**Background**

A group of technical colleges runs courses in mechatronics and robot programming. Its central workshop wants to build its own bench gripper: a three-finger servo gripper on a stand, fingers upward, that adapts to the shape of what is put into it. Students program it, watch how it works and repair it. The workshop builds 50 a year. It is a mid-priced teaching device: cost matters, but it must survive beginners.

**Goals**

- Grip round and uneven objects 20 to 80 mm across.
- Hold 1 kg when the object is enclosed or rests on the palm, and 0.4 kg between the fingertips alone.
- Press with 9 N at each fingertip.
- Keep holding when the power is cut.
- Close from fully open to fingertips touching in under 4 s.
- Let a student read and change a setting at the gripper, without a computer.
- Leave the mechanism in view.

**Constraints**

- An object may block one finger only. That finger must bear the force of all three, 27 N at its tip, without damage.
- Stand no larger than 260 x 115 mm; height at most 320 mm in any position; open fingers within 150 mm of the gripping axis.
- Mass under 1.25 kg, as students carry it between benches.
- One grip a minute through a six-hour teaching day, in a dry room.
- Supply: the colleges' 12 V, 2 A adapters with a 3.5 x 1.35 mm plug; at most 18 W. Controller and display must also run from a 9 V block battery for setting up. One switch cuts everything.
- Controller: the Arduino Uno used in the courses, 68.6 x 53.3 mm with 3.2 mm holes. Nothing may be soldered to it, and its USB socket stays within reach.
- Worn or broken parts are changed with hand tools.

# The design

**What the grip asks of the drive**

I take 126 mm from knuckle to fingertip, so that a finger reaches over an 80 mm object. Then 9 N at the tip needs 9 x 0.126 = 1.13 N m at each knuckle, or 3.4 N m for three. The worse case is one blocked finger, which takes everything the drive gives.

Holding without power rules out a plain geared drive, which would need a brake. A single-start worm with a 2.8 degree lead angle locks by itself, as greased steel on bronze has a friction angle near 6 degrees. Three servos would free each finger from the others, but triple the dearest bought part. So one upright servo turns one worm, and the three fingers stand round it.

**From a slim worm to a wide knuckle**

The knuckles lie 44 mm from the worm's axis. A 30-tooth worm wheel on each knuckle would be simplest. Closing takes 62 degrees, so the worm would turn 62 x 30 = 1860 degrees, which at the servo's 330 degrees/s lasts 5.6 s. That fails the 4 s target. A 13-tooth gear at the knuckle needs only 805 degrees, or 2.4 s, but to reach it directly the worm would be 75 mm across its pitch line.

I therefore put a 30-tooth idler wheel between a 22.5 mm worm and a 13-tooth pinion. The ratio stays 13:1. At 1 N m and about 26% efficiency from servo to knuckle, each finger gets 13 x 0.26 / 3 = 1.13 N m: just what 9 N needs, with nothing to spare on an estimated efficiency.

The servo gives 0.5 N m continuously and 2.5 N m at stall. It squeezes at 1 N m for one second and lets go, and the worm holds. At a grip a minute that heats the motor like a steady 1 / √60 = 0.13 N m.

**Teeth for one blocked finger**

On a 3.14 mm lead, 1 N m makes 2000 N without friction. At a favourable 34% efficiency that is 680 N on one tooth. Over 5.2 mm of wheel, with a form factor of 0.34, the stress is 385 MPa; hard-drawn phosphor bronze yields at 450. The 4.5 mm wide pinion sees about 460 MPa, and 42CrMo4 yields at 750. Plastic gears are out of the question. The worm is hardened 420 stainless. Stall torque on one finger would break its teeth, so a current limiter holds the servo to 0.6 A, about 1 N m.

**Keeping thrust out of the servo**

The thread alone passes on about 30% of its frictionless 2000 N, so an even grip pulls the worm down with about 600 N. At the favourable 34% it is 680 N, on one finger or three. A ball bearing in the palm takes this. Static ratings are for radial load; handbooks advise no more than a quarter of them as thrust on bearings so small or light. A flanged 608, rated at 1370 N, would bear only about 340 N, which every full grip exceeds. I therefore use a 6002, rated at 2850 N: it bears 712 N. That is only 5% above 680 N, which rests on estimated friction, so the thrust must be measured before release; if it is higher, a thrust bearing must go beside it. Being 9 mm wide, it reaches 2 mm below the palm's plate and rests there on a printed lip, which 680 N presses with about 4 MPa. The worm's 6 mm hexagon slides in a hub on the servo horn with 1 mm of float either way, so the servo gets no more thrust than friction in the hexagon passes on: about 1000 / 1.5 x 0.1 = 67 N at 1 N m. That is above its axial rating of about 15 N, so the bearing that the worm's foot still needs must hold the hub along its axis too. The hub is a separate piece because the thread overhangs the horn's screws and would block a straight driver.

**Fingers that fold only when they should**

Tendons would also make the fingers adapt, but they stretch and need tensioning. I use a four-bar. The pinion carries a 30 mm short link, a 61 mm long link pushes the fingertip, and the first phalanx turns freely on the knuckle shaft. A light spring, at 0.6 + 5.6 x 0.125 = 1.3 N, keeps the finger straight. When an object stops the phalanx, the short link runs on and curls the tip.

The lever arms decide what a pinch does. The long link acts 29.5 mm from the knuckle and 11.3 mm from the middle joint. A contact more than about 42 mm out on the fingertip therefore presses it back on its straight stop, and the pinch stays stiff. Closer contacts curl it.

A spur on the phalanx meets a ledge in the palm at 46.6 degrees open. The fingers then reach 136 mm from the axis; at 60 degrees they would pass 150 mm.

**Three fingers level on one thread**

Wheels 120 degrees apart meet the thread a third of a pitch apart. With identical gears each finger would differ from the next by a third of a pinion tooth, 9.2 degrees. So there are three pinions, whose keyed hexagons are turned by 120 degrees, or 4 1/3 teeth. The link plates fit only one way, and one, two or three dots match those on the palm.

**A stand in two storeys**

On a single deck, the 53 mm wide controller behind the display would stretch 230 mm to about 283 mm. Two decks 230 x 100 mm keep within the limit: head, servo and display above, controller and battery below. The controller's USB socket faces the long side. Bought 76.2 mm standoffs separate the storeys and also give the servo its height under the palm.

The decks are 8 mm ABS, about 175 g each before their pockets are cut. Aluminium of that thickness would add some 550 g in all and break the mass limit. The thickness takes sunk screws, the servo's seat and 5.5 mm wire channels.

**Processes for fifty a year**

Moulds don't pay at this number. Palm, phalanges and fingertips are printed in ABS and their bores reamed. The finger parts are printed on their pad face, so the layers run along them. Decks are milled from sheet. Link plates and long links are laser-cut aluminium, with the long links' spring eyes milled thinner, and the pads laser-cut rubber. Wheels and pinions are turned and hobbed. The hob cuts no throat in the wheels, so their flanks bed in while running. Pins are turned, with a retaining ring at each end.

**Power and wires**

Adapter and battery each feed through a diode into one rocker switch and a fuse. The limiter keeps the servo off below 10 V, so a battery runs only controller and display. The program describes diodes, fuses and limiter, but doesn't model them. A 16-character LCD and a knob set the grip. Four plugs of different pin counts end at the display board, and a keyed plug sits in the controller's header. Wires run in the upper deck's channels and down the rear standoff.

**Assembly and repair**

Fingers are pinned up first. The worm is hung in the palm, then wheels and fingers go in, dots to dots. The servo lies loose in its seat while the head is lowered onto it, and is screwed down only where the worm has centred it. The palm's pad is taped on, because the head's screws lie under it. A finger comes off by its knuckle shaft.

**Check against the brief**

- Objects of 20 to 80 mm: met for round ones. The fingers stand 12 degrees inward for 20 mm, and 9 degrees outward for 80 mm before the tips curl. Uneven ones are to be tested: there is no differential, so the first finger that locks on the object stops the other two. If these then hold too little, the drive needs one.
- 9 N per tip: to be tested; it depends on the worm's friction. If it falls short, stronger wheels and a thrust bearing for the worm must come before a higher current limit.
- 0.4 kg pinched: to be tested. The pads lean inward and wedge the object down. With friction of 0.75 they hold 27 x (0.75 cos 15° − sin 15°) = 12.6 N, against 3.9 N of weight.
- 1 kg enclosed or resting: to be tested.
- Holding without power: met by the lead angle, 2.8 degrees against about 6 of friction; how far the grip slackens as rubber and ABS creep is to be measured. The same lock keeps a trapped hand trapped until the drive opens, and there is no hand release. The worm hub must get a hand wheel that opens the fingers with the power off, large enough to free a full grip and turn the servo along; that torque is to be measured. It may drive the worm in the opening direction only, as a hand could close a blocked finger with more than the limiter's 1 N m and break its teeth. Turning it by hand falsifies the controller's stored turn count, so the first opening after each start runs gently to the stops, at 0.25 N m.
- Closing under 4 s: 2.4 s at no-load speed; to be timed.
- 27 N on one finger: missed. The links bear it, at about 100 MPa of 500, and so does the knuckle shaft: 370 N at each arm, 10 mm out, make 370 x 10 / 6.1 = 610 MPa of 750. The wheel's teeth bear it once, at 385 of 450; fatigue and the motor's momentum are to be worked out, and may ask for wider wheels. But an idler's two tooth loads add, so at the 680 N bound each wheel bearing sees about 600 N against a static rating of 440. The worm also pushes the wheel's rim sideways with 1000 / 10.25 = 98 N; with the bearings' centres only 3.7 mm apart, that tips up to 98 x 14.75 / 3.7 = 390 N more onto one of them. The worm's foot is steadied only by the servo's output, with an estimated 80 to 250 N sideways against a rating of about 30. The palm's printed knuckle eyes have an estimated margin of 1.2 across their layers, and none at the drive's upper bound. A printed palm and a single upper bearing are therefore not enough: the wheels need bearings set wider apart and rated for both loads, the worm's foot a bearing of its own in the frame, and the knuckles aluminium arms. Their sizes and the room for them are to be worked out; together with the hand wheel and USB relay they must stay within the 190 g that the mass limit leaves.
- Stand 230 x 100 mm of 260 x 115, height 285 mm of 320, reach 136 mm of 150: met.
- Mass: the pieces sum to about 1060 g, which stays under 1.25 kg only if the parts still to be added weigh less than 190 g; to be weighed.
- 12 V and 18 W: met, at about 9 W with the limiter; the display board's jack fits the 3.5 x 1.35 mm plug.
- Battery set-up, local setting, solder-free controller, USB access, open mechanism: met. A fresh battery leaves the controller about 8 V of the 7 it needs.
- One switch cuts everything: met for adapter and battery; missed with a USB cable plugged in, which keeps the controller running. A short USB lead must stay in the controller's socket, with its 5 V wire led through a relay that closes only while the main rail is live. Its plug must be an angled one, as a straight one would stick out beyond the 115 mm allowed.
- Repair with hand tools: met where bonded, pressed or soldered pieces change as one unit: pinion with link plates, wheel with bearings, finger segment with its pad, display board with its LCD and encoder, palm with the worm's bearing, switch and battery holder with their leads.
- A grip a minute for six hours: to be tested for heat and wear.
- Cost: not costed; parts and workshop hours must be priced for 50, and the colleges asked for their limit.

Play in gears, bearings and pins lets a finger swing up to 3 degrees, or 6.6 mm at the tip.

The model below still lacks the hand wheel, the new bearings for the wheels and the worm's foot, the aluminium arms and the USB relay. No gripper should go to the colleges before all of these are in and tried.

design.py (build123d, millimetres) builds the pieces and their assembly, and ends with product, the parts list, where each made piece names the folder of its shop programs. Its other words: bodies: what moves as one, the first standing still; joins: how the copies of a body hold; joints: a tree, each at 0 in the pose drawn; stops: copies that meet at the end of a range; loops: pins that close a linkage; couples: gears, screws, belts and cables; springs: their two ends; cables: drawn only; order: each copy with the way it comes from, and how far; show: about six seconds of the product at work; yearly: how many are made in a year; spec: the ratings, loads, sizes and flows of such a product; drives: what moves each axis; tools: tool points with their payload. Part 1 of 3:

FILE: design.py
"""Three-finger adaptive gripper on a two-deck stand: one servo turns a worm that closes three sprung four-bar fingers."""

import math

from build123d import *


UP = (Align.CENTER, Align.CENTER, Align.MIN)
DOWN = (Align.CENTER, Align.CENTER, Align.MAX)
LEAD_IN = 0.4


def polar(length, angle, origin=(0, 0)):
    return (origin[0] + length * math.cos(math.radians(angle)), origin[1] + length * math.sin(math.radians(angle)))


def tan(angle):
    return math.tan(math.radians(angle))


# Stand. The worm stands on the origin, and the decks run toward -x.
DECK_T, DECK_W, DECK_SPAN = 8, 100, 130
POST_L, POST_AF, POST_TAP = 76.2, 6.35, 12
UPPER_Z = DECK_T + POST_L
DECK_TOP = UPPER_Z + DECK_T
POST_R = 40
REAR_POST, NEAR_POST, RIGHT_POST = (polar(POST_R, angle) for angle in (90, 210, 330))
END_POST = (-DECK_SPAN - POST_R, 0)
HEAD_POSTS = [REAR_POST, NEAR_POST, RIGHT_POST]
STACKED_POSTS = [REAR_POST, RIGHT_POST]
LOWER_POSTS = [*STACKED_POSTS, END_POST]
M4_CLEAR, M4_BORE, M4_SINK = 4.5, 8, 4.3
M3_CLEAR, M3_SINK_D = 3.4, 6.72
STUD_L = 25

# Servo, about its output axis on the face of its tabs, with x along the case.
SERVO_AZIMUTH = 270
SERVO_X, SERVO_W, SERVO_Z, SERVO_CORNER = (-12, 33.2), 24.6, (-3.8, 31.7), 2.5
TAB_W, TAB_END, TAB_BEVEL = 35.6, 38.6, 5.6
TAB_T, TAB_TOP, TOP_TAB_T, NUT_BOSS = 1.3, 28.8, 2, 2.2
TAB_SIDE_HOLES = [(x, y) for x in (-4.5, 12.5, 29.5) for y in (-15, 15)]  # MX-28 mounting pattern
TAB_END_HOLES = [(35.8, y) for y in (-8.5, 8.5)]
SERVO_SCREWS = TAB_SIDE_HOLES[:4] + TAB_END_HOLES
M25_CLEAR, M25_BORE, M25_SINK = 2.9, 5, 2.8
BULGE_X, BULGE_W, BULGE_H, SIDE_PANEL = (15.6, 30.3), 34, 14, 0.8
SERVO_PORT, SERVO_PLUG = (23, -14.3), (10, 3.9, 8)
HORN_D, HORN_T, HORN_GAP, HORN_HUB = 22, 2.8, 0.6, 12
OUTPUT_GEAR, OUTPUT_DEPTH, OUTPUT_PLAY = (16, 2), 5, 0.03
HORN_PILOT, HORN_PILOT_H, HORN_CIRCLE, HORN_SCREWS = 8, 2, 16, 4  # MX-28 horn: M2 on a 16 mm circle
HORN_Z = DECK_TOP + SERVO_Z[1] + HORN_GAP + HORN_T

# One worm drives all three fingers, with no clutch. Shared, its 1 N m gives each tip 9 N and each tooth 200 N; a finger that is blocked alone takes 27 to 32 N and up to 680 N.
MODULE, PRESSURE_ANGLE = 1, 20
WHEEL_TEETH, PINION_TEETH = 30, 13
SHIFT = 0.25  # plus on the pinion and minus on the wheel, against undercut
WHEEL_BACKLASH, PINION_BACKLASH, WORM_BACKLASH = 0.04, 0.04, 0.05  # with the bearings' and the pin's play, under 3 degrees at a knuckle
WHEEL_R, WHEEL_Z, KNUCKLE_RISE = 25, UPPER_Z + 64.2, 10
GEAR_CENTRES = MODULE * (WHEEL_TEETH + PINION_TEETH) / 2
MESH_ANGLE = math.degrees(math.acos(KNUCKLE_RISE / GEAR_CENTRES))
KNUCKLE_Z, KNUCKLE_R = polar(GEAR_CENTRES, MESH_ANGLE, (WHEEL_Z, WHEEL_R))
WHEEL_W, WHEEL_D = 5.2, MODULE * (WHEEL_TEETH + 2 - 2 * SHIFT)
PINION_D = MODULE * (PINION_TEETH + 2 + 2 * SHIFT)
BEARING_BORE, BEARING_D, BEARING_W, BEARING_RACE, BEARING_FLANGE = 6, 13, 3.5, 8, (15, 1)  # F686, open, 440 N static
BEARING_SEAT, BEARING_SPAN, WHEEL_PLAY = BEARING_D - 0.01, WHEEL_W + 2 * BEARING_FLANGE[1], 0.3

# Worm, from the face of the horn.
LEAD = math.pi * MODULE
WORM_PITCH_R = WHEEL_R - MODULE * (WHEEL_TEETH / 2 - SHIFT)
LEAD_ANGLE = math.degrees(math.atan(MODULE / 2 / WORM_PITCH_R))
WORM_D, WORM_ROOT_D = 2 * (WORM_PITCH_R + MODULE), 2 * (WORM_PITCH_R - 1.25 * MODULE)
WORM_ROOT_W = LEAD / 2 + WORM_BACKLASH - 2.5 * MODULE * tan(PRESSURE_ANGLE)
FLANGE_T, NECK_D, SHANK_D = 3.3, 11.6, 17.4
THREAD_Z, WORM_L = (13, 33.4), UPPER_Z + 87.2 - HORN_Z
THREAD_BEVEL = 0.9  # the thread ends in no feather edge
HANGER_TAP, HANGER_DRILL = 7, (2.5, 10)

# The thread overhangs the horn's screws, so flange and neck are a hub of their own. The worm's hexagon slides in it, 1 mm clear either way
FLOAT, SPIGOT_AF, SPIGOT_PLAY, SPIGOT_D, SPIGOT_CHAMFER = 1, 6, 0.06, 6.7, 0.8
SPIGOT_Z, COLLAR_D, COLLAR_BORE, PILOT_Z = (5.5, 11), 9, 9.5, 2.5
NECK_Z, SOCKET_Z = THREAD_Z[0] - FLOAT, SPIGOT_Z[1] - FLOAT
M2_CLEAR, M2_BORE, M2_SINK = 2.2, 4.2, 2

# Palm, from its underside.
POST_SOCKET = 1
PALM_Z = DECK_TOP + POST_L - POST_SOCKET
PALM_D, PALM_T, PALM_FLAT, PALM_CORNER, PALM_EDGE = 100, 10, 40, 20, 0.6
NOTCH_W, NOTCH_R, NOTCH_ROUND = 31, 33, 3
PALM_PAD_T, PALM_PAD_RIM, PALM_PAD_NOTCH_R = 3, 3, 26
RECESS, RECESS_PLAY = 1, 0.15
LUG_R, LUG_IN, LUG_OUT, ARM_OUT = 10, 4, 11, 14.3
ARM_EYE_R = 4.5
ARM_STEP, ARM_RAMP, ARM_SLANT, ARM_SWEEP = 29.5, 2.9, 7, 8.5
ARM_RUN_OUT = (-17, -23)  # the ramp ends in no feather edge
LUG_WINDOW_W, LUG_WINDOW_Z = 9.4, (-10, -9.1, -5.4, -3.5)

# A grip pulls the worm down with 600 N. Its journal is clamped in a ball bearing, which holds it sideways and both ways along its axis
HANGER_BORE, HANGER_D, HANGER_W, HANGER_RACE = 15, 32, 9, 20.5  # 6002-2Z, 2850 N static, and a quarter of that as thrust
HANGER_TOP, HANGER_LIP, HANGER_BOSS = 7, (28.5, 2.5), (44, 17)  # the boss under the palm is cut back to 17 mm from the axis at each wheel
HANGER_SEAT, JOURNAL_D, SHOULDER_Z = HANGER_D - 0.03, HANGER_BORE - 0.01, PALM_Z + HANGER_TOP - HANGER_W - HORN_Z
KEEPER, KEEPER_HEAD, KEEPER_PILOT = (3, 6), (7, 1.7), 2.4  # screws whose heads hold the bearing down
KEEPERS = [polar(18.5, angle) for angle in (90, 210, 330)]
CAP_D, CAP_RIM, CAP_GAP = 19, 1.2, 0.3
CAP_H = SHOULDER_Z + HANGER_W + CAP_RIM - WORM_L - CAP_GAP

# Finger. x runs from the knuckle to the tip, y from the pad to the back, z along the pins.
AZIMUTHS = (150, 270, 30)
PHALANX_L, TIP_L, CRANK_L, CRANK_ANGLE = 68, 58, 30, 84.7
TIP_PIN = (-6.4, 13.5)
CRANK_PIN = polar(CRANK_L, CRANK_ANGLE)
LINK_RUN = (PHALANX_L + TIP_PIN[0] - CRANK_PIN[0], TIP_PIN[1] - CRANK_PIN[1])
LINK_L, LINK_ANGLE = math.hypot(*LINK_RUN), math.degrees(math.atan2(LINK_RUN[1], LINK_RUN[0]))
PIN_BORE, BOSS_R, SIDE_PLAY = 4, 4, 0.25
FINGER_W, EDGE_R, ROOT_W = 30, 4, 16
CHEEK_X, CHEEK_R, CHEEK_SLOPE, CHEEK_END = 22.4, 14.4, 12.3, 64
EAR_W, HOLLOW_W, HOLLOW_END = FINGER_W - 2 * EDGE_R, 20.8, (57, 61)
NECK_X, GEAR_SLOT_END, FLOOR_END = (8, 12), 13.5, 4.6
# Fully curled, the long link's eye lands on the root of the tip. The floor's end is cut back, so that the tip can't pry on it
CURL, FLOOR_RELIEF = 99, 1
HEEL_X, HEEL_R, TIP_SLOPE, NOSE_X, NOSE_R, NOSE_W = 14.6, 8, 8, 50, 14.5, 20.6
SHOULDER_X, SHOULDER_R, NAPE_X, FORK_W = 6.5, 4, 8.5, 12.2
LINK_T, LINK_R, LINK_EYE = 4, 5, (46.5, -1.5)
SLOT_W = LINK_T + 2 * SIDE_PLAY
PLATE_T, CRANK_R = 2, 5.3
CRANK_T = SLOT_W + 2 * PLATE_T
HEX_AF, HEX_PLAY, HUB_D, KEY_FLAT = 7, 0.04, 7.8, 3.1
STOP_ANGLE = math.degrees(math.atan2(TIP_PIN[1], TIP_PIN[0]) + math.asin((LINK_R - BOSS_R) / math.hypot(*TIP_PIN)))
PAD_T, PAD_CORNER = 5, 1
PHALANX_PAD_X, PHALANX_PAD_W = (24.5, 59), (19.6, 19.6)
TIP_PAD_X, TIP_PAD_W = (15.7, 55.5), (18, 11.5)
FLOOR_EYE, EYE_R, EYE_D, EYE_T = (17.5, 6.2), 2.3, 2, 1.6
SPRING_D, SPRING_WIRE, SPRING_FREE, SPRING_COILS, SPRING_TENSION = 3.2, 0.35, 24, 53, 0.6
LINK_EYE_AT = polar(LINK_EYE[1], LINK_ANGLE + 90, polar(LINK_EYE[0], LINK_ANGLE, CRANK_PIN))
HOOK = (EYE_D - SPRING_WIRE) / 2
SPRING_L = math.dist(FLOOR_EYE, LINK_EYE_AT) - 2 * HOOK

# Timing. Each wheel meets the thread a third of a pitch from the next, which is a third of a pinion tooth at the knuckle.
# A third of a turn moves a pinion by 4 1/3 teeth, so each finger has a pinion of its own, whose hexagons have their odd flat a third of a turn on.
# The link plates fit on that flat one way only. One, two or three dots on the pinion face as many beside its lugs
DOT_R, DOT_D, DOT_ANGLE, PALM_DOTS, PALM_DOT_D = 6.3, 0.8, -135, (21, -16.5, 3.5), 2
# The near finger is timed level with the other two, not 9 degrees ahead, so that the tips meet in the middle
LEAN, CLOCKS = 36.6, (0, -120, 120)
# Straight fingers pinch at 675 degrees of the worm; the rest of its range curls them round an object.
WORM_RANGE = [-130, 855]
# Wide open, a spur on the root of each phalanx meets a ledge between the palm's arms
OPEN_LEAN, SPUR, LEDGE_X = LEAN - WORM_RANGE[0] / PINION_TEETH, (-7.5, -2), (-7.9, -4.2)
WHEEL_GAPS = [MESH_ANGLE - (LEAN + CRANK_ANGLE + clock - MESH_ANGLE - 180) * PINION_TEETH / WHEEL_TEETH for clock in CLOCKS]
WORM_TURN = AZIMUTHS[0] - (WHEEL_GAPS[0] - 270) * WHEEL_TEETH - 360 * (WHEEL_Z - HORN_Z - THREAD_Z[0]) / LEAD + 180

# Shafts and their DIN 471 rings: (groove, groove's width, ring's thickness, ring's back, ring's lug).
RING_4, RING_6 = (3.8, 0.5, 0.4, 0.9, 1.5), (5.7, 0.8, 0.7, 1.2, 1.8)
PIN_D, WHEEL_SHAFT_D, END_PLAY = PIN_BORE - 0.03, BEARING_BORE - 0.01, 0.5
SHAFTS = {  # diameter, length, width between the rings, ring
    "Wheel shaft": (WHEEL_SHAFT_D, 26, 2 * LUG_OUT + END_PLAY, RING_6),
    "Knuckle shaft": (PIN_D, 31.5, 2 * ARM_OUT + END_PLAY, RING_4),
    "Middle shaft": (PIN_D, 26, EAR_W + END_PLAY, RING_4),
    "Crank pin": (PIN_D, 12, CRANK_T + END_PLAY, RING_4),
    "Tip pin": (PIN_D, 15.5, FORK_W + END_PLAY, RING_4),
}
SHAFT_CHAMFER = 0.3

# Controller: Arduino Uno outline and holes, with x from its connector edge.
UNO_AT, UNO_L, UNO_W, PCB_T, UNO_HOLE = (-73.6, -33), 68.6, 53.3, 1.6, 3.2
UNO_HOLES = [(14, 2.5), (66, 35.6), (15.2, 50.8), (66, 7.6)]
USB_AT, USB_SIZE = (-6.2, 38.1), (16, 12, 10.9)
JACK_AT, JACK_SIZE = (-2, 8), (13.2, 9, 10.9)
HEADER_PITCH, HEADER_H, HEADER_END, HEADER_PIN = 2.54, 8.5, 64.8, 0.64
HEADER_PLUG = (15, 9, 5.5)  # places, length of the body and of a pin
HEADER_GAP, HEADER_KEY = 6, 13  # the plug has no pin between the two headers, nor at IOREF, which a key blocks
RAIL_H, RAIL_W, RAIL_EYE, RAIL_PEG = 3, 2.4, 5.6, 2.8
JACK_RAIL, USB_RAIL = ((8.5, 6.5), (60, 6.5)), ((8.5, 45.5), (60, 45.5))

# Battery holder, from the foot of its contact wall.
HOLDER_AT, HOLDER_W, HOLDER_L, HOLDER_H = (-38.4, -30), 30.4, 54, 20.7
HOLDER_FLOOR, HOLDER_WALL, HOLDER_GUSSET, HOLDER_END_H = (1.5, 4), 1.8, 26, 15
HOLDER_SCREWS = (13, 41)
SNAP_PITCH, SNAP_Z, LUG_ANGLE, LUG_L = 12.7, 13, 21, 10  # PP3 snaps
EYELET_D, EYELET_RING, HOLDER_SEAM = 6, (6.4, 7.8), 0.3

# Display board with its LCD, from the middle of the bezel on the board's underside.
DISPLAY_AT = (-101.7, -33.5)
BOARD_L, BOARD_Y = 90.6, (-6.5, 14.5)
BAY_X, BAY_END = -29, 36
FRAME_L, FRAME_W, FRAME_H, LENS_H = 74.4, 9.8, 8, 3.8
LEGS, LEG_PITCH, LEG_W, FRAME_WALL = 5, 14.5, 2.2, 0.5
PANE = (64.5, 7.8)
LCD_PINS, LAMP_PINS = [(-33 + k * HEADER_PITCH, 0) for k in range(4)], [(33 - k * HEADER_PITCH, 0) for k in (1, 0)]
LCD_HOLE, PIN_TAIL = 1, 1.2
INLET_SIZE, INLET_BORE, INLET_PIN, INLET_PEGS, INLET_PEG = (8, 9.3, 5.3), 3.9, 1.35, [(0, 3.15), (0, -1.85)], 1  # Wuerth 694103107102
INLET_AT = (37, BAY_END - INLET_SIZE[1] / 2)
BAY_SCREWS = [(x, 22) for x in (-24.5, 24.5)]
ENCODER_AT, ENCODER_BODY, ENCODER_COLLAR = (9.7, 16.5), (12, 11, 5.5), (7, 7.5)
ENCODER_PINS = [((-7.5, y), 1) for y in (-2.5, 0, 2.5)] + [((0, y), 2.2) for y in (-5.6, 5.6)]
SOCKET_Y, SOCKET_PITCH, SOCKET_PIN = 29.5, 2, 0.75  # JST PH
SOCKET_BODY, SOCKET_BACK, PLUG_END = (3.9, 7.6, 4.8), 1.35, 8.3
PLUG_GRIP = 0.04
SOCKETS = {"Signal": (-14.5, 8), "Battery": (-1, 2), "Switch": (9, 4), "Servo": (20, 3)}  # place and number of pins, no two alike
KNOB_Z, KNOB_D, KNOB_H, KNOB_TOP_D, KNOB_FOOT = 113.5, 23.7, 9.1, 18.6, (21.5, 1.5)
KNOB_HUB, KNOB_SCOOP, KNOB_MARK, KNOB_AZIMUTH = (8.5, 0.5), (9.5, 2.3), 1.2, 251
KNOB_SHAFT, KNOB_FLAT, KNOB_SHAFT_L, KNOB_FLAT_L = 6, 4.5, 25, 12
KNOB_GRIP = DECK_TOP + PCB_T + KNOB_SHAFT_L - KNOB_Z
KNOB_BORE, KNOB_SCREW_Z, KNOB_SCREW_L, KNOB_NUT_X = KNOB_SHAFT + 0.3, 2.8, 8, -7.2
M3_NUT = (5.5, 2.4)

# Rocker switch, from the face of the deck.
SWITCH_AT, SWITCH_BODY, SWITCH_BEZEL = (-43.3, 27), (18.7, 12.7, 10.2), (21, 15, 2)
SWITCH_TABS, SWITCH_TAB = (0, 6.1), (0.8, 4.8, 8.2)
SWITCH_CUTOUT, SWITCH_RELIEF, SWITCH_PANEL = (19, 13), (25, 17), 2
CORNER_DRILL, CORNER_INSET = 3, 1  # drilled corners under the bezel let the square body in
SWITCH_CORNERS = [(SWITCH_AT[0] + u * (SWITCH_CUTOUT[0] / 2 - CORNER_INSET), SWITCH_AT[1] + v * (SWITCH_CUTOUT[1] / 2 - CORNER_INSET)) for u in (-1, 1) for v in (-1, 1)]
ROCKER, ROCKER_Z, ROCKER_FLOOR, ROCKER_TILT, ROCKER_PIN = (14.6, 9.8), 0.5, 1.5, 9, 2

# Pockets of the upper deck: (middle, size).
POCKET_R = 1.6
SERVO_POCKET = ((0, -sum(SERVO_X) / 2), (SERVO_W + 0.4, SERVO_X[1] - SERVO_X[0] + 0.4))
SERVO_POCKET_DEPTH = 4.1
SERVO_WINDOW = (SERVO_POCKET[0], (20, 40))
PLUG_WINDOW = ((SERVO_PORT[1] + 2, -SERVO_PORT[0]), (11, 12))
SOCKET_WINDOW = ((DISPLAY_AT[0] + 1, DISPLAY_AT[1] + 38), (52, 22))
ENCODER_POCKET, ENCODER_POCKET_DEPTH = ((DISPLAY_AT[0] + ENCODER_AT[0] - 3, DISPLAY_AT[1] + ENCODER_AT[1]), (14, 17)), 3
LCD_POCKETS = [((DISPLAY_AT[0] + (pins[0][0] + pins[-1][0]) / 2, DISPLAY_AT[1]), (len(pins) * HEADER_PITCH + 3, 5)) for pins in (LCD_PINS, LAMP_PINS)]

# The wires lie in channels under the upper deck, and go down behind the rear standoff.
WIRE_D, WIRE_PITCH, WIRE_BEND = 1.15, 1.2, 3.6  # AWG 24
CHANNEL_DEPTH, CHANNEL_W, LOOM_Y, LOOM_X, SERVO_LEAD_Y, SERVO_LEAD_X = 5.5, 4.4, 45.6, 3.2, 11, -24
CHANNELS = [  # corner to corner
    ((-124, 10), (-93, LOOM_Y + CHANNEL_W / 2)),
    ((-124, LOOM_Y - CHANNEL_W / 2), (LOOM_X + 3.5, LOOM_Y + CHANNEL_W / 2)),
    ((-80, SERVO_LEAD_Y - 3), (SERVO_LEAD_X + 4, SERVO_LEAD_Y + 4.5)),
    ((SERVO_LEAD_X - 4, -SERVO_PORT[0] - 4), (SERVO_LEAD_X + 4, SERVO_LEAD_Y + 4.5)),
    ((SERVO_LEAD_X - 4, -SERVO_PORT[0] - 4), (SERVO_PORT[1], -SERVO_PORT[0] + 4)),
]
TIE_Z, TIE_W, TIE_T = 26, 2.5, 0.6
TAPE, TAPES = (19, 19, 0.2), [(-108, 40.4), (-75, 40.4), (-16, 40.4), (-67, 12), (SERVO_LEAD_X, -3)]

SERVO = Pos(0, 0, DECK_TOP) * Rot(0, 0, SERVO_AZIMUTH)
WORM = Pos(0, 0, HORN_Z) * Rot(0, 0, WORM_TURN)
RAILS = Pos(*UNO_AT, DECK_T) * Rot(0, 0, 90)
UNO = RAILS * Pos(0, 0, RAIL_H)
HOLDER = Pos(*HOLDER_AT, DECK_T)
DISPLAY = Pos(*DISPLAY_AT, DECK_TOP)
ENCODER = DISPLAY * Pos(*ENCODER_AT, PCB_T)
SWITCH = Pos(*SWITCH_AT, DECK_TOP)
FLIP = Rot(180, 0, 0)
GEAR_PLANES = [Location(Plane(origin=(0, 0, 0), x_dir=(0, 0, 1), z_dir=(*polar(1, azimuth + 90), 0))) for azimuth in AZIMUTHS]
AXLES = [plane * Pos(WHEEL_Z, WHEEL_R) for plane in GEAR_PLANES]
FINGERS = [plane * Pos(KNUCKLE_Z, KNUCKLE_R) * Rot(0, 0, LEAN) for plane in GEAR_PLANES]


def at(place, *point):
    """A point of a placed piece, in the product's frame."""
    return list((place * Pos(*point)).position)


def way(place, *direction):
    return [b - a for a, b in zip(at(place, 0, 0, 0), at(place, *direction))]


def on_deck(place, points):
    return [tuple(at(place, x, y, 0)[:2]) for x, y in points]


UNO_SCREW_HOLES = on_deck(RAILS, UNO_HOLES[:2])
RAIL_PEG_HOLE = on_deck(RAILS, [(JACK_RAIL[1][0] - 4, JACK_RAIL[1][1])])[0]
HOLDER_SCREW_HOLES = on_deck(HOLDER, [(0, y) for y in HOLDER_SCREWS])
SERVO_SCREW_HOLES = on_deck(SERVO, SERVO_SCREWS)
BAY_SCREW_HOLES = on_deck(DISPLAY, BAY_SCREWS)


def gear_outline(teeth, shift, backlash):
    """Involute teeth, the first one on +x."""
    pitch_r = MODULE * teeth / 2
    base_r = pitch_r * math.cos(math.radians(PRESSURE_ANGLE))
    root_r, tip_r = pitch_r + MODULE * (shift - 1.25), pitch_r + MODULE * (shift + 1)
    thickness = MODULE * (math.pi / 2 + 2 * shift * tan(PRESSURE_ANGLE)) - backlash

    def involute(r):
        angle = math.acos(base_r / r)
        return math.tan(angle) - angle

    flank = [(r, math.degrees(thickness / (2 * pitch_r) + involute(pitch_r) - involute(r))) for r in (base_r + (tip_r - base_r) * (k / 5) ** 2 for k in range(6))]
    pitch = 360 / teeth
    root_half = flank[0][1] + math.degrees(0.12 * MODULE / root_r)
    with BuildSketch() as outline:
        with BuildLine():
            for middle in (k * pitch for k in range(teeth)):
                for side in (-1, 1):
                    Line(polar(root_r, middle + side * root_half), polar(base_r, middle + side * flank[0][1]))
                    Spline(*[polar(r, middle + side * half) for r, half in flank])
                ThreePointArc(*[polar(tip_r, middle + side * flank[-1][1]) for side in (-1, 0, 1)])
                ThreePointArc(*[polar(root_r, middle + angle) for angle in (root_half, pitch / 2, pitch - root_half)])
        make_face()
    return outline.sketch


def twist(teeth, width):
    """Degrees by which teeth at the worm's lead angle turn across their width."""
    return math.degrees(2 * width * tan(LEAD_ANGLE) / (MODULE * teeth))


def helical(teeth, shift, backlash, width, hand):
    """Teeth about z = 0; hand is 1 for right and -1 for left."""
    angle = hand * twist(teeth, width)
    outline = Pos(0, 0, -width / 2) * Rot(0, 0, -angle / 2) * gear_outline(teeth, shift, backlash).face()
    return Solid.extrude_linear_with_rotation(outline, (0, 0, -width / 2), (0, 0, width), angle)


def keyed_hexagon(play=0, clock=0):
    """Corners, clockwise, of the hexagon between pinion and link plate; the one at -x is cut to an odd flat."""
    r, flat = (HEX_AF - play) / math.sqrt(3), KEY_FLAT - play / 2
    half = (r - flat) * tan(60)
    corners = [(-flat, half), *[polar(r, angle) for angle in (120, 60, 0, -60, -120)], (-flat, -half)]
    return [polar(y, 90 - clock, polar(x, -clock)) for x, y in corners]


def pinion_dots(n):
    """On the sides of n neighbouring teeth that never mesh."""
    pitch = 360 / PINION_TEETH
    first = round((DOT_ANGLE - CLOCKS[n - 1]) / pitch)
    return [polar(DOT_R, (first + k) * pitch + twist(PINION_TEETH, SLOT_W) / 2) for k in range(n)]


def pin_hole(d, outer):
    """A bore along z, out to outer on both sides, with a lead-in at each mouth."""
    with BuildPart() as hole:
        with BuildSketch(Plane.XZ):
            side = [(d / 2, outer - LEAD_IN), (d / 2 + LEAD_IN, outer), (0, outer)]
            Polygon(*side, *[(r, -z) for r, z in reversed(side)], align=None)
        revolve(axis=Axis.Z)
    return hole.part


def plate(outline, thickness):
    """An outline extruded about z = 0 with broken edges, which lead it into its fork."""
    with BuildPart() as solid:
        extrude(outline, amount=thickness / 2, both=True)
        chamfer([e for e in solid.edges() if abs(e.center().Z) > thickness / 4], LEAD_IN)
    return solid.part


def pad_outline(ends, widths, grow=0):
    with BuildSketch() as outline:
        Polygon((ends[0], -widths[0] / 2), (ends[1], -widths[1] / 2), (ends[1], widths[1] / 2), (ends[0], widths[0] / 2), align=None)
        fillet(outline.vertices(), PAD_CORNER)
        if grow:
            offset(amount=grow)
    return outline.sketch


def palm_outline(rim, notch_r, grow=0):
    """A disc with three flats, and a notch in each flat for its finger."""
    with BuildSketch() as outline:
        Circle(PALM_D / 2 - rim)
        with PolarLocations(PALM_FLAT - rim, 3, AZIMUTHS[0]):
            Rectangle(PALM_D, PALM_D, align=(Align.MIN, Align.CENTER), mode=Mode.SUBTRACT)
        fillet([v for v in outline.vertices() if min(abs(math.degrees(math.atan2(v.Y, v.X)) % 120 - 30), 60) > 31], PALM_CORNER - rim)
        sharp = {(round(v.X, 3), round(v.Y, 3)) for v in outline.vertices()}
        with PolarLocations(notch_r, 3, AZIMUTHS[0]):
            Rectangle(PALM_D, NOTCH_W + 2 * rim, align=(Align.MIN, Align.CENTER), mode=Mode.SUBTRACT)
        if rim:
            fillet([v for v in outline.vertices() if (round(v.X, 3), round(v.Y, 3)) not in sharp], PAD_CORNER)
        if grow:
            offset(amount=grow)
    return outline.sketch


def deck_outline():
    with BuildSketch() as outline:
        with Locations((-DECK_SPAN / 2, 0)):
            SlotCenterToCenter(DECK_SPAN, DECK_W)
    return outline.sketch


def between(low, high):
    return tuple((a + b) / 2 for a, b in zip(low, high)), tuple(b - a for a, b in zip(low, high))


def pockets(*boxes):
    with BuildSketch() as outline:
        for middle, size in boxes:
            with Locations(middle):
                RectangleRounded(*size, POCKET_R)
    return outline.sketch


def make_lower_deck():
    with BuildPart() as deck:
        extrude(deck_outline(), amount=DECK_T)
        with Locations(*[Pos(x, y, 0) * FLIP for x, y in LOWER_POSTS]):
            CounterBoreHole(M4_CLEAR / 2, M4_BORE / 2, M4_SINK)
        with Locations(*UNO_SCREW_HOLES, *HOLDER_SCREW_HOLES, RAIL_PEG_HOLE):
            Hole(3 / 2)
    return deck.part


def make_upper_deck():
    with BuildPart() as deck:
        extrude(deck_outline(), amount=DECK_T)
        top = Plane.XY.offset(DECK_T)
        extrude(top * pockets(SERVO_POCKET), amount=-SERVO_POCKET_DEPTH, mode=Mode.SUBTRACT)
        extrude(top * pockets(ENCODER_POCKET, *LCD_POCKETS), amount=-ENCODER_POCKET_DEPTH, mode=Mode.SUBTRACT)
        extrude(pockets(SERVO_WINDOW, PLUG_WINDOW, SOCKET_WINDOW, (SWITCH_AT, SWITCH_CUTOUT)), amount=DECK_T, mode=Mode.SUBTRACT)
        extrude(pockets((SWITCH_AT, SWITCH_RELIEF)), amount=DECK_T - SWITCH_PANEL, mode=Mode.SUBTRACT)
        extrude(pockets(*[between(*corners) for corners in CHANNELS]), amount=CHANNEL_DEPTH, mode=Mode.SUBTRACT)
        with Locations(Pos(*NEAR_POST, 0) * FLIP, Pos(*END_POST, DECK_T)):
            CounterBoreHole(M4_CLEAR / 2, M4_BORE / 2, M4_SINK)
        with Locations(*STACKED_POSTS):
            Hole(M4_CLEAR / 2)
        with Locations(*[Pos(x, y, 0) * FLIP for x, y in SERVO_SCREW_HOLES]):
            CounterBoreHole(M25_CLEAR / 2, M25_BORE / 2, M25_SINK)
        with Locations(*SWITCH_CORNERS):
            Hole(CORNER_DRILL / 2)
        with Locations(*BAY_SCREW_HOLES):
            Hole(3 / 2)
    return deck.part


def lug_pair():
    """The two lugs of one finger, with x outward and the palm's underside at z = 0."""
    wheel, knuckle = (WHEEL_R, WHEEL_Z - PALM_Z), (KNUCKLE_R, KNUCKLE_Z - PALM_Z)
    inner, outer = WHEEL_R - LUG_R, WHEEL_R + LUG_R
    with BuildPart() as lugs:
        with BuildSketch(Plane.XZ.offset(LUG_IN)):
            with BuildLine():
                Polyline((NOTCH_R, 0), (inner, 0), (inner, wheel[1]))
                ThreePointArc((inner, wheel[1]), polar(LUG_R, 270, wheel), (outer, wheel[1]))
                TangentArc(polar(ARM_EYE_R, 270, knuckle), (outer, wheel[1]), tangent=(-1, 0))
                ThreePointArc(*[polar(ARM_EYE_R, angle, knuckle) for angle in (270, 0, 90)])
                TangentArc(polar(ARM_EYE_R, 90, knuckle), (NOTCH_R, 0), tangent=(-1, 0))
            make_face()
        extrude(amount=ARM_OUT - LUG_IN)
        with BuildSketch(Plane.XZ) as window:
            with BuildLine():
                feet = [(WHEEL_R + side * LUG_WINDOW_W / 2, LUG_WINDOW_Z[0]) for side in (-1, 1)]
                hips = [(WHEEL_R + side * LUG_WINDOW_W / 3, LUG_WINDOW_Z[2]) for side in (-1, 1)]
                ThreePointArc(feet[0], (WHEEL_R, LUG_WINDOW_Z[1]), feet[1])
                ThreePointArc(hips[0], (WHEEL_R, LUG_WINDOW_Z[3]), hips[1])
                for foot, hip in zip(feet, hips):
                    Line(foot, hip)
            make_face()
            fillet(window.vertices().group_by(Axis.Y)[0], 0.4)
        extrude(amount=ARM_OUT, mode=Mode.SUBTRACT)
        # The wheel's lug is thinner than the knuckle's arm, with a rounded ramp between them.
        with BuildSketch(Plane(origin=(ARM_STEP, 0, 0), x_dir=(1, 0, tan(ARM_SLANT)), z_dir=(-tan(ARM_SLANT), 0, 1))):
            with BuildLine():
                Polyline((ARM_RAMP, -ARM_OUT), (ARM_RAMP, -FINGER_W), (-FINGER_W, -FINGER_W), (-FINGER_W, -LUG_OUT), (0, -LUG_OUT))
                Spline((0, -LUG_OUT), (ARM_RAMP, -ARM_OUT), tangents=((1, -0.3), (1, -0.3)))
            make_face()
        extrude(amount=4 * LUG_R, both=True, mode=Mode.SUBTRACT)
        with BuildSketch(Plane.YZ):
            Polygon((-ARM_OUT, ARM_RUN_OUT[0]), (-FINGER_W, ARM_RUN_OUT[0]), (-FINGER_W, -4 * LUG_R), (-LUG_OUT, -4 * LUG_R), (-LUG_OUT, ARM_RUN_OUT[1]), align=None)
        extrude(amount=PALM_D, mode=Mode.SUBTRACT)
        # Room for the root of the finger, with the ledge that stops it wide open.
        with BuildSketch(Plane.XZ):
            ledge = [polar(-BOSS_R, -OPEN_LEAN, polar(x, 90 - OPEN_LEAN)) for x in reversed(LEDGE_X)]
            with Locations(knuckle):
                Polygon((ledge[1][0], -ARM_SWEEP), (ARM_SWEEP, -ARM_SWEEP), (ARM_SWEEP, ARM_SWEEP + 1), (-ARM_SWEEP - 2, ARM_SWEEP + 1), *ledge, align=None)
        extrude(amount=ROOT_W / 2 + SIDE_PLAY, mode=Mode.SUBTRACT)
        # A land that touches only the bearing's inner ring
        with Locations(Plane.XZ.offset(LUG_IN) * Pos(*wheel) * FLIP):
            land = LUG_IN - (BEARING_SPAN + WHEEL_PLAY) / 2
            Cone(BEARING_RACE / 2 + land, BEARING_RACE / 2, land, align=UP)
        mirror(about=Plane.XZ)
        add(Plane.XZ * Pos(*wheel) * pin_hole(BEARING_BORE, LUG_OUT), mode=Mode.SUBTRACT)
        add(Plane.XZ * Pos(*knuckle) * pin_hole(PIN_BORE, ARM_OUT), mode=Mode.SUBTRACT)
    return lugs.part


def make_palm():
    with BuildPart() as palm:
        extrude(palm_outline(0, NOTCH_R), amount=PALM_T)
        fillet([e for e in palm.edges().group_by(Axis.Z)[-1] if abs(e.length - NOTCH_W) < 0.01], NOTCH_ROUND)
        chamfer([e for e in palm.edges().group_by(Axis.Z)[-1] if math.hypot(e.center().X, e.center().Y) > PALM_FLAT + 2], PALM_EDGE)
        extrude(Plane.XY.offset(PALM_T) * palm_outline(PALM_PAD_RIM, PALM_PAD_NOTCH_R, RECESS_PLAY), amount=-RECESS, mode=Mode.SUBTRACT)
        lugs = lug_pair()
        with PolarLocations(0, 3, AZIMUTHS[0]):
            add(lugs)
        # A boss for the worm's bearing, with room for the wheels
        with BuildSketch():
            Circle(HANGER_BOSS[0] / 2)
            with PolarLocations(HANGER_BOSS[1], 3, AZIMUTHS[0]):
                Rectangle(HANGER_BOSS[0], 2 * LUG_IN, align=(Align.MIN, Align.CENTER), mode=Mode.SUBTRACT)
        extrude(amount=HANGER_TOP - HANGER_W - HANGER_LIP[1])
        with Locations(*[(x, y, PALM_T - RECESS) for x, y in HEAD_POSTS]):
            CounterBoreHole(M4_CLEAR / 2, M4_BORE / 2, M4_SINK)
        with BuildSketch():
            with Locations(*HEAD_POSTS):
                Circle(POST_AF / math.sqrt(3) + LEAD_IN)
        extrude(amount=POST_SOCKET, taper=17, mode=Mode.SUBTRACT)
        with BuildSketch(Plane.XZ):
            r, lip, ledge, top = HANGER_SEAT / 2, HANGER_LIP[0] / 2, HANGER_TOP - HANGER_W, PALM_T - RECESS
            foot = ledge - HANGER_LIP[1]
            Polygon((0, foot), (lip, foot), (lip, ledge), (r, ledge), (r, HANGER_TOP - LEAD_IN), (r + LEAD_IN, HANGER_TOP), (r + LEAD_IN, top), (0, top), align=None)
        revolve(axis=Axis.Z, mode=Mode.SUBTRACT)
        with Locations(*[(x, y, top) for x, y in KEEPERS]):
            CounterBoreHole(KEEPER_PILOT / 2, KEEPER_HEAD[0] / 2 + 0.3, top - HANGER_TOP)
        x, y, pitch = PALM_DOTS
        with Locations(*[Rot(0, 0, azimuth) * Pos(x + k * pitch, y) for n, azimuth in enumerate(AZIMUTHS, 1) for k in range(n)]):
            Cylinder(PALM_DOT_D / 2, 0.6, align=UP, mode=Mode.SUBTRACT)
    return palm.part


def make_palm_pad():
    with BuildPart() as pad:
        extrude(palm_outline(PALM_PAD_RIM, PALM_PAD_NOTCH_R), amount=PALM_PAD_T)
    return pad.part


def make_worm():
    low, high = THREAD_Z
    with BuildPart() as groove:
        with BuildLine():
            turn = Helix(LEAD, LEAD, WORM_PITCH_R)
        with BuildSketch(Plane.XZ):
            flare = 3 * MODULE * tan(PRESSURE_ANGLE)
            Polygon((WORM_ROOT_D / 2, -WORM_ROOT_W / 2), (WORM_ROOT_D / 2 + 3 * MODULE, -WORM_ROOT_W / 2 - flare), (WORM_ROOT_D / 2 + 3 * MODULE, WORM_ROOT_W / 2 + flare), (WORM_ROOT_D / 2, WORM_ROOT_W / 2), align=None)
        sweep(path=turn, is_frenet=True)
    with BuildPart() as worm:
        (foot, collar), (drill, depth) = SPIGOT_Z, HANGER_DRILL
        with BuildSketch(Plane.XZ):
            Polygon((0, foot), (SPIGOT_D / 2 - SPIGOT_CHAMFER, foot), (SPIGOT_D / 2, foot + SPIGOT_CHAMFER), (SPIGOT_D / 2, collar), (0, collar), align=None)
        revolve(axis=Axis.Z)
        with BuildSketch():
            RegularPolygon((SPIGOT_AF - SPIGOT_PLAY) / 2, 6, major_radius=False)
        extrude(amount=collar, mode=Mode.INTERSECT)
        with BuildSketch(Plane.XZ):
            Polygon(
                (0, collar), (COLLAR_D / 2 - LEAD_IN, collar), (COLLAR_D / 2, collar + LEAD_IN), (COLLAR_D / 2, low),
                (WORM_ROOT_D / 2, low), (WORM_D / 2, low + THREAD_BEVEL), (WORM_D / 2, high - THREAD_BEVEL), (WORM_ROOT_D / 2, high),
                (SHANK_D / 2, high), (SHANK_D / 2, SHOULDER_Z), (JOURNAL_D / 2, SHOULDER_Z), (JOURNAL_D / 2, WORM_L - LEAD_IN), (JOURNAL_D / 2 - LEAD_IN, WORM_L),
                (3 / 2, WORM_L), (3 / 2, WORM_L - HANGER_TAP), (drill / 2, WORM_L - HANGER_TAP), (drill / 2, WORM_L - depth + drill / 2 / tan(59)), (0, WORM_L - depth), align=None,
            )
        revolve(axis=Axis.Z)
        for k in range(-1, math.ceil((high - low) / LEAD) + 1):
            add(Pos(0, 0, low + k * LEAD) * groove.part, mode=Mode.SUBTRACT)
    return worm.part


def make_worm_hub():
    with BuildPart() as hub:
        with BuildSketch(Plane.XZ):
            Polygon(
                (HORN_PILOT / 2 + LEAD_IN, 0), (HORN_D / 2, 0), (HORN_D / 2, FLANGE_T), (NECK_D / 2, FLANGE_T), (NECK_D / 2, NECK_Z),
                (COLLAR_BORE / 2 + LEAD_IN, NECK_Z), (COLLAR_BORE / 2, NECK_Z - LEAD_IN), (COLLAR_BORE / 2, SOCKET_Z),
                (SPIGOT_AF / 2 + SPIGOT_CHAMFER, SOCKET_Z), (SPIGOT_AF / 2 - 0.1, SOCKET_Z - SPIGOT_CHAMFER - 0.1), (SPIGOT_AF / 2 - 0.1, PILOT_Z),
                (HORN_PILOT / 2, PILOT_Z), (HORN_PILOT / 2, LEAD_IN), align=None,
            )
        revolve(axis=Axis.Z)
        with BuildSketch():
            RegularPolygon(SPIGOT_AF / 2, 6, major_radius=False)
        extrude(amount=NECK_Z, mode=Mode.SUBTRACT)
        with Locations((0, 0, FLANGE_T)):
            with PolarLocations(HORN_CIRCLE / 2, HORN_SCREWS):
                CounterBoreHole(M2_CLEAR / 2, M2_BORE / 2, M2_SINK)
    return hub.part


def make_worm_cap():
    """With z = 0 at its top."""
    with BuildPart() as cap:
        Cylinder(JOURNAL_D / 2, CAP_H, align=DOWN)
        chamfer(cap.edges().sort_by(Axis.Z)[0], LEAD_IN)
        Cylinder(CAP_D / 2, CAP_RIM, align=DOWN)
        CounterSinkHole(M3_CLEAR / 2, M3_SINK_D / 2, counter_sink_angle=90)
    return cap.part


def make_wheel():
    # The hob cuts no throat; the flanks bed in to the worm as they are run in
    with BuildPart() as wheel:
        add(helical(WHEEL_TEETH, -SHIFT, WHEEL_BACKLASH, WHEEL_W, 1))
        add(pin_hole(BEARING_SEAT, WHEEL_W / 2), mode=Mode.SUBTRACT)
    return wheel.part


def timed_pinion(n):
    with BuildPart() as pinion:
        Cylinder(HUB_D / 2, CRANK_T)
        chamfer(pinion.edges().filter_by(GeomType.CIRCLE), LEAD_IN)
        with BuildSketch():
            Polygon(*reversed(keyed_hexagon(HEX_PLAY, CLOCKS[n - 1])), align=None)
        extrude(amount=CRANK_T, both=True, mode=Mode.INTERSECT)
        add(helical(PINION_TEETH, SHIFT, PINION_BACKLASH, SLOT_W, -1))
        add(pin_hole(PIN_BORE, CRANK_T / 2), mode=Mode.SUBTRACT)
        with Locations(*[(x, y, -SLOT_W / 2) for x, y in pinion_dots(n)]):
            Cone(DOT_D / 2, 0, DOT_D / 2, align=UP, mode=Mode.SUBTRACT)
    return pinion.part


def make_pinion():
    return timed_pinion(1)


def make_near_pinion():
    return timed_pinion(2)


def make_far_pinion():
    return timed_pinion(3)


def make_link_plate():
    with BuildPart() as side:
        with BuildSketch():
            SlotCenterPoint((CRANK_L / 2, 0), (CRANK_L, 0), 2 * CRANK_R)
            Polygon(*reversed(keyed_hexagon()), align=None, mode=Mode.SUBTRACT)
        extrude(amount=PLATE_T)
        with Locations((CRANK_L, 0)):
            Hole(PIN_BORE / 2)
    return side.part


def make_long_link():
    with BuildPart() as link:
        with BuildSketch(mode=Mode.PRIVATE) as bar:
            Rectangle(LINK_L, LINK_R, align=(Align.MIN, Align.MIN))
            with Locations((0, 0), (LINK_L, 0)):
                Circle(LINK_R)
        add(plate(bar.sketch, LINK_T))
        with BuildSketch():
            with Locations((LINK_EYE[0], LINK_EYE[1] / 2 + 1)):
                SlotCenterToCenter(2 - LINK_EYE[1], 2 * EYE_R, rotation=90)
        extrude(amount=EYE_T / 2, both=True)
        with Locations(LINK_EYE):
            Hole(EYE_D / 2)
        hole = pin_hole(PIN_BORE, LINK_T / 2)
        with Locations((0, 0), (LINK_L, 0)):
            add(hole, mode=Mode.SUBTRACT)
    return link.part


def make_phalanx():
    centre = (CHEEK_X, CHEEK_R - BOSS_R)
    crown = polar(CHEEK_R, 90 - CHEEK_SLOPE, centre)
    end, gap = PHALANX_L + BOSS_R, ROOT_W / 2 + SIDE_PLAY
    back = {x: (x, crown[1] - (x - crown[0]) * tan(CHEEK_SLOPE)) for x in (HOLLOW_END[1], CHEEK_END, end)}
    heel = polar(BOSS_R, STOP_ANGLE + 90, (PHALANX_L, 0))
    stop = [(heel[0] + (y - heel[1]) / tan(STOP_ANGLE), y) for y in (BOSS_R, 0.5)]
    with BuildPart() as phalanx:
        # Cheeks
        with BuildSketch():
            with BuildLine():
                Polyline((CHEEK_X, -BOSS_R), (CHEEK_END, -BOSS_R), back[CHEEK_END], crown)
                ThreePointArc(crown, polar(CHEEK_R, 180, centre), (CHEEK_X, -BOSS_R))
            make_face()
        extrude(amount=FINGER_W / 2, both=True)
        fillet([e for e in phalanx.edges() if abs(e.center().Z) > 1 and e.center().X < CHEEK_END - 1], EDGE_R)
        with BuildSketch(Plane.XZ):
            Polygon((CHEEK_END, EAR_W / 2), (CHEEK_END, FINGER_W), (CHEEK_END + EAR_W / 2 - FINGER_W, FINGER_W), align=None)
            mirror(about=Plane.XZ)
        extrude(amount=2 * CHEEK_R, both=True, mode=Mode.SUBTRACT)
        # Ears
        with BuildSketch(mode=Mode.PRIVATE) as ears:
            with BuildLine():
                Polyline((end, 0), back[end], back[HOLLOW_END[1]], (HOLLOW_END[1], -BOSS_R), (PHALANX_L, -BOSS_R))
                TangentArc((PHALANX_L, -BOSS_R), (end, 0), tangent=(1, 0))
            make_face()
            fillet(ears.vertices().sort_by_distance(back[end])[0], 2)
        add(plate(ears.sketch, EAR_W))
        # Open back
        with BuildSketch(Plane.XZ):
            Polygon((0, -HOLLOW_W / 2), (HOLLOW_END[0], -HOLLOW_W / 2), (HOLLOW_END[1], -gap), (end, -gap), (end, gap), (HOLLOW_END[1], gap), (HOLLOW_END[0], HOLLOW_W / 2), (0, HOLLOW_W / 2), align=None)
        extrude(amount=2 * CHEEK_R, both=True, mode=Mode.SUBTRACT)
        # Floor and root
        with BuildSketch(Plane.XZ):
            side = [(NECK_X[0], ROOT_W / 2), (NECK_X[1], HOLLOW_W / 2), (CHEEK_END, HOLLOW_W / 2)]
            Polygon(*[(x, -z) for x, z in side], *reversed(side), align=None)
        extrude(amount=BOSS_R, both=True)
        with BuildSketch(mode=Mode.PRIVATE) as root:
            SlotCenterPoint((NECK_X[1] / 2, 0), (NECK_X[1], 0), 2 * BOSS_R)
            Polygon((SPUR[0], -BOSS_R), (0, -BOSS_R), (0, 0), polar(BOSS_R, 136), SPUR, align=None)
        add(plate(root.sketch, ROOT_W))
        Box(2 * GEAR_SLOT_END, 4 * BOSS_R, CRANK_T + 2 * SIDE_PLAY, mode=Mode.SUBTRACT)
        # The floor ends in the stop on which the tip stands straight.
        with BuildSketch():
            Polygon(*stop, (PHALANX_L - FLOOR_END, -0.5), (PHALANX_L - FLOOR_END - FLOOR_RELIEF, -BOSS_R), (end, -BOSS_R), (end, BOSS_R), align=None)
        extrude(amount=gap, both=True, mode=Mode.SUBTRACT)
        # Spring eye
        with BuildSketch():
            with Locations((FLOOR_EYE[0], FLOOR_EYE[1] - 2)):
                SlotCenterToCenter(4, 2 * EYE_R, rotation=90)
            with Locations(FLOOR_EYE):
                Circle(EYE_D / 2, mode=Mode.SUBTRACT)
        extrude(amount=EYE_T / 2, both=True)
        extrude(Plane.XZ.offset(BOSS_R) * pad_outline(PHALANX_PAD_X, PHALANX_PAD_W, RECESS_PLAY), amount=-RECESS, mode=Mode.SUBTRACT)
        add(pin_hole(PIN_BORE, ROOT_W / 2), mode=Mode.SUBTRACT)
        add(Pos(PHALANX_L, 0) * pin_hole(PIN_BORE, EAR_W / 2), mode=Mode.SUBTRACT)
    return phalanx.part

def make_fingertip():
    centre = (HEEL_X, HEEL_R - BOSS_R)
    crown = polar(HEEL_R, 90 - TIP_SLOPE, centre)
    back = {x: (x, crown[1] - (x - crown[0]) * tan(TIP_SLOPE)) for x in (SHOULDER_X, NAPE_X, HEEL_X + HEEL_R, NOSE_X)}
    with BuildPart() as tip:
        # Tapered body
        with BuildSketch():
            with BuildLine():
                Line((HEEL_X, -BOSS_R), (TIP_L, -BOSS_R))
                RadiusArc((TIP_L, -BOSS_R), back[NOSE_X], -NOSE_R)
                Line(back[NOSE_X], crown)
                ThreePointArc(crown, polar(HEEL_R, 180, centre), (HEEL_X, -BOSS_R))
            make_face()
        extrude(amount=FINGER_W, both=True)
        with BuildSketch(Plane.XZ):
            heel_x, taper = HEEL_X - HEEL_R, (FINGER_W - NOSE_W) / 2 / (TIP_L - HEEL_X + HEEL_R)
            side = [(x, FINGER_W / 2 - taper * (x - heel_x)) for x in (0, TIP_L + 1)]
            Polygon(*[(x, -z) for x, z in side], *reversed(side), align=None)
        extrude(amount=2 * HEEL_R, both=True, mode=Mode.INTERSECT)
        fillet([e for e in tip.edges() if abs(e.center().Z) > 1], EDGE_R)
        # Root
        with BuildSketch(mode=Mode.PRIVATE) as root:
            with BuildLine():
                Polyline((0, -BOSS_R), (HEEL_X + HEEL_R, -BOSS_R), back[HEEL_X + HEEL_R], back[SHOULDER_X], polar(BOSS_R, 135))
                ThreePointArc(*[polar(BOSS_R, angle) for angle in (135, 200, 270)])
            make_face()
            fillet(root.vertices().sort_by_distance(back[SHOULDER_X])[0], SHOULDER_R)
        add(plate(root.sketch, ROOT_W))
        # Fork for the long link
        with BuildSketch(Plane.XY.offset(SLOT_W / 2)):
            with BuildLine():
                Polyline(polar(LINK_R, STOP_ANGLE + 90, TIP_PIN), polar(BOSS_R, STOP_ANGLE + 90), (NAPE_X, 0), back[NAPE_X], polar(LINK_R, 68, TIP_PIN))
                ThreePointArc(*[polar(LINK_R, angle, TIP_PIN) for angle in (68, 140, STOP_ANGLE + 90)])
            make_face()
        prong = extrude(amount=(FORK_W - SLOT_W) / 2)
        mirror(prong, about=Plane.XY)
        extrude(Plane.XZ.offset(BOSS_R) * pad_outline(TIP_PAD_X, TIP_PAD_W, RECESS_PLAY), amount=-RECESS, mode=Mode.SUBTRACT)
        add(pin_hole(PIN_BORE, ROOT_W / 2), mode=Mode.SUBTRACT)
        add(Pos(*TIP_PIN) * pin_hole(PIN_BORE, FORK_W / 2), mode=Mode.SUBTRACT)
    return tip.part


def make_phalanx_pad():
    with BuildPart() as pad:
        extrude(pad_outline(PHALANX_PAD_X, PHALANX_PAD_W), amount=PAD_T)
    return pad.part


def make_tip_pad():
    with BuildPart() as pad:
        extrude(pad_outline(TIP_PAD_X, TIP_PAD_W), amount=PAD_T)
    return pad.part


def make_spring():
    with BuildPart() as spring:
        Cylinder(SPRING_D / 2, SPRING_L, align=UP)
        Hole(SPRING_D / 2 - SPRING_WIRE)
    return spring.part


def shaft(name):
    d, length, grip, (groove_d, groove_w, *_) = SHAFTS[name]
    with BuildPart() as pin:
        Cylinder(d / 2, length)
        chamfer(pin.edges().filter_by(GeomType.CIRCLE), SHAFT_CHAMFER)
        with BuildSketch(Plane.XZ):
            with Locations(*[(groove_d / 2, side * (grip + groove_w) / 2) for side in (-1, 1)]):
                Rectangle(d, groove_w, align=(Align.MIN, Align.CENTER))
        revolve(axis=Axis.Z, mode=Mode.SUBTRACT)
    return pin.part


def make_wheel_shaft():
    return shaft("Wheel shaft")


def make_knuckle_shaft():
    return shaft("Knuckle shaft")


def make_middle_shaft():
    return shaft("Middle shaft")


def make_crank_pin():
    return shaft("Crank pin")


def make_tip_pin():
    return shaft("Tip pin")


def make_ring(size):
    """DIN 471 ring, with its lugs toward -x."""
    groove_d, _, thickness, back, lug = size
    with BuildPart() as ring:
        with BuildSketch():
            with Locations((back / 6, 0)):
                Circle(groove_d / 2 + back * 5 / 6)
            with Locations((-(groove_d + lug) / 2 + 0.3, 0)):
                RectangleRounded(lug + 0.6, 2 * lug - 0.4, lug / 2)
            Circle(groove_d / 2, mode=Mode.SUBTRACT)
            Rectangle(groove_d + lug, 0.3, align=(Align.MAX, Align.CENTER), mode=Mode.SUBTRACT)
            with Locations(*[(-(groove_d + lug) / 2, side * lug * 0.45) for side in (-1, 1)]):
                Circle(lug / 5, mode=Mode.SUBTRACT)
        extrude(amount=thickness / 2, both=True)
    return ring.part


def make_inner_ring(bore, width, race):
    with BuildPart() as ring:
        Cylinder(race / 2, width, align=DOWN)
        Hole(bore / 2)
    return ring.part


def make_outer_ring(d, width, race, flange=None):
    """With its balls, and its flange, if it has one, at z = 0."""
    with BuildPart() as ring:
        Cylinder(d / 2, width, align=DOWN)
        if flange:
            Cylinder(flange[0] / 2, flange[1], align=DOWN)
        Hole(race / 2 + 0.05)
    return ring.part


def make_servo_case():
    middle, length = sum(SERVO_X) / 2, SERVO_X[1] - SERVO_X[0]
    with BuildPart() as case:
        with BuildSketch(Plane.XY.offset(SERVO_Z[0])):
            with Locations((middle, 0)):
                RectangleRounded(length, SERVO_W, SERVO_CORNER)
        extrude(amount=SERVO_Z[1] - SERVO_Z[0])
        fillet(case.edges().group_by(Axis.Z)[-1] + case.edges().group_by(Axis.Z)[0], 1)
        # Two rows of tabs, with a pocket for a nut at each hole.
        for face, thickness, sense, holes in ((0, TAB_T, 1, TAB_SIDE_HOLES[:4]), (TAB_TOP, TOP_TAB_T, -1, TAB_SIDE_HOLES)):
            with BuildSketch(Plane.XY.offset(face)) as tabs:
                side = [(SERVO_X[0] + 1, SERVO_W / 2 - 1), (SERVO_X[0] + 3.5, TAB_W / 2), (TAB_END - TAB_BEVEL, TAB_W / 2), (TAB_END, TAB_W / 2 - TAB_BEVEL)]
                Polygon(*[(x, -y) for x, y in side], *reversed(side), align=None)
                with Locations(*holes, *TAB_END_HOLES):
                    Circle(2.7 / 2, mode=Mode.SUBTRACT)
            extrude(amount=sense * thickness)
            with BuildSketch(Plane.XY.offset(face + sense * thickness)):
                with Locations(*holes, *TAB_END_HOLES):
                    Rectangle(8, 8)
                add(tabs.sketch_local, mode=Mode.INTERSECT)
                with Locations(*holes):
                    RegularPolygon(5.1 / 2, 6, major_radius=False, mode=Mode.SUBTRACT)
                with Locations(*TAB_END_HOLES):
                    RegularPolygon(5.1 / 2, 6, major_radius=False, rotation=90, mode=Mode.SUBTRACT)
                with Locations(*[(x, math.copysign(TAB_W / 2, y)) for x, y in holes], *[(TAB_END, y) for _, y in TAB_END_HOLES]):
                    Rectangle(4, 4, mode=Mode.SUBTRACT)
            extrude(amount=sense * NUT_BOSS)
        # Connector housings on both sides, and the raised panels over them
        with Locations((sum(BULGE_X) / 2, 0, 0)):
            Box(BULGE_X[1] - BULGE_X[0], BULGE_W, BULGE_H, align=UP)
            Box(BULGE_X[1] - BULGE_X[0] - 2, SERVO_W + 2 * SIDE_PANEL, TAB_TOP - TOP_TAB_T - NUT_BOSS, align=UP)
        chamfer([e for e in case.edges().filter_by(Axis.X) if abs(e.center().Z - BULGE_H) < 0.01 and abs(e.center().Y) > BULGE_W / 2 - 0.01], 1.2)
        for side in (-1, 1):
            add(Pos(SERVO_PORT[0], side * SERVO_PORT[1]) * Rot(0, 0, 90 - 90 * side) * make_motor_plug(-PLUG_GRIP), mode=Mode.SUBTRACT)
        with Locations((0, 0, SERVO_Z[1])):
            Hole(HORN_HUB / 2 + OUTPUT_PLAY, depth=OUTPUT_DEPTH)
        with Locations((0, 0, SERVO_Z[1] - OUTPUT_DEPTH)):
            Cylinder(OUTPUT_GEAR[0] / 2 + LEAD_IN, OUTPUT_GEAR[1] + 2 * OUTPUT_PLAY, align=UP, mode=Mode.SUBTRACT)
    return case.part


def make_servo_horn():
    """With the output shaft, which its gear keeps in the case."""
    with BuildPart() as horn:
        with BuildSketch():
            Circle(HORN_D / 2)
            with PolarLocations(HORN_CIRCLE / 2, 2 * HORN_SCREWS):
                Circle(2 / 2, mode=Mode.SUBTRACT)
        extrude(amount=-HORN_T)
        foot = HORN_T + HORN_GAP + OUTPUT_DEPTH - OUTPUT_PLAY
        Cylinder(HORN_HUB / 2, foot, align=DOWN)
        with Locations((0, 0, -foot)):
            Cylinder(OUTPUT_GEAR[0] / 2, OUTPUT_GEAR[1], align=UP)
        Cylinder(HORN_PILOT / 2 - 0.02, HORN_PILOT_H, align=UP)
        with Locations((0, 0, HORN_PILOT_H)):
            Hole(2.5 / 2, depth=8)
    return horn.part


def make_standoff():
    with BuildPart() as post:
        with BuildSketch():
            RegularPolygon(POST_AF / 2, 6, major_radius=False, rotation=90)
        extrude(amount=POST_L)
        with Locations((0, 0, 0), (0, 0, POST_L)):
            Cylinder(4 / 2, 2 * POST_TAP, mode=Mode.SUBTRACT)
    return post.part


def make_cap_screw(d, length, head_d, key):
    with BuildPart() as screw:
        Cylinder(d / 2, length, align=DOWN)
        Cylinder(head_d / 2, d, align=UP)
        chamfer(screw.edges().sort_by(Axis.Z)[-1], d / 10)
        with BuildSketch(Plane.XY.offset(d)):
            RegularPolygon(key / 2, 6, major_radius=False)
        extrude(amount=-0.55 * d, mode=Mode.SUBTRACT)
    return screw.part


def make_pan_screw(d, length, head_d, head_h=2.4):
    with BuildPart() as screw:
        Cylinder(d / 2, length, align=DOWN)
        Cylinder(head_d / 2, head_h, align=UP)
        fillet(screw.edges().sort_by(Axis.Z)[-1], head_h / 2)
        with Locations((0, 0, head_h)):
            for angle in (0, 90):
                Box(2.8, 0.6, 1.3, rotation=(0, 0, angle), align=DOWN, mode=Mode.SUBTRACT)
    return screw.part


def make_countersunk_screw(d, length):
    with BuildPart() as screw:
        Cylinder(d / 2, length, align=DOWN)
        Cone(d / 2, 1.12 * d, 0.62 * d, align=DOWN)
        with BuildSketch():
            RegularPolygon(1, 6, major_radius=False)
        extrude(amount=-1.3, mode=Mode.SUBTRACT)
    return screw.part


def make_set_screw():
    with BuildPart() as screw:
        Cylinder(3 / 2, KNOB_SCREW_L, align=DOWN)
        chamfer(screw.edges().sort_by(Axis.Z)[0], 0.35)
        with BuildSketch():
            RegularPolygon(1.5 / 2, 6, major_radius=False)
        extrude(amount=-2, mode=Mode.SUBTRACT)
    return screw.part


def make_stud():
    with BuildPart() as stud:
        Cylinder(4 / 2, STUD_L, align=DOWN)
        chamfer(stud.edges().filter_by(GeomType.CIRCLE), LEAD_IN)
    return stud.part


def make_nut(d, flats, height):
    with BuildPart() as nut:
        with BuildSketch():
            RegularPolygon(flats / 2, 6, major_radius=False)
            Circle(d / 2, mode=Mode.SUBTRACT)
        extrude(amount=height)
    return nut.part


def make_controller():
    with BuildPart() as board:
        with BuildSketch():
            Polygon((0, 0), (66, 0), (66, 2.5), (UNO_L, 5.1), (UNO_L, 37.8), (66, 40.4), (66, 51.8), (64.5, UNO_W), (0, UNO_W), align=None)
            with Locations(*UNO_HOLES):
                Circle(UNO_HOLE / 2, mode=Mode.SUBTRACT)
        extrude(amount=PCB_T)
    return board.part
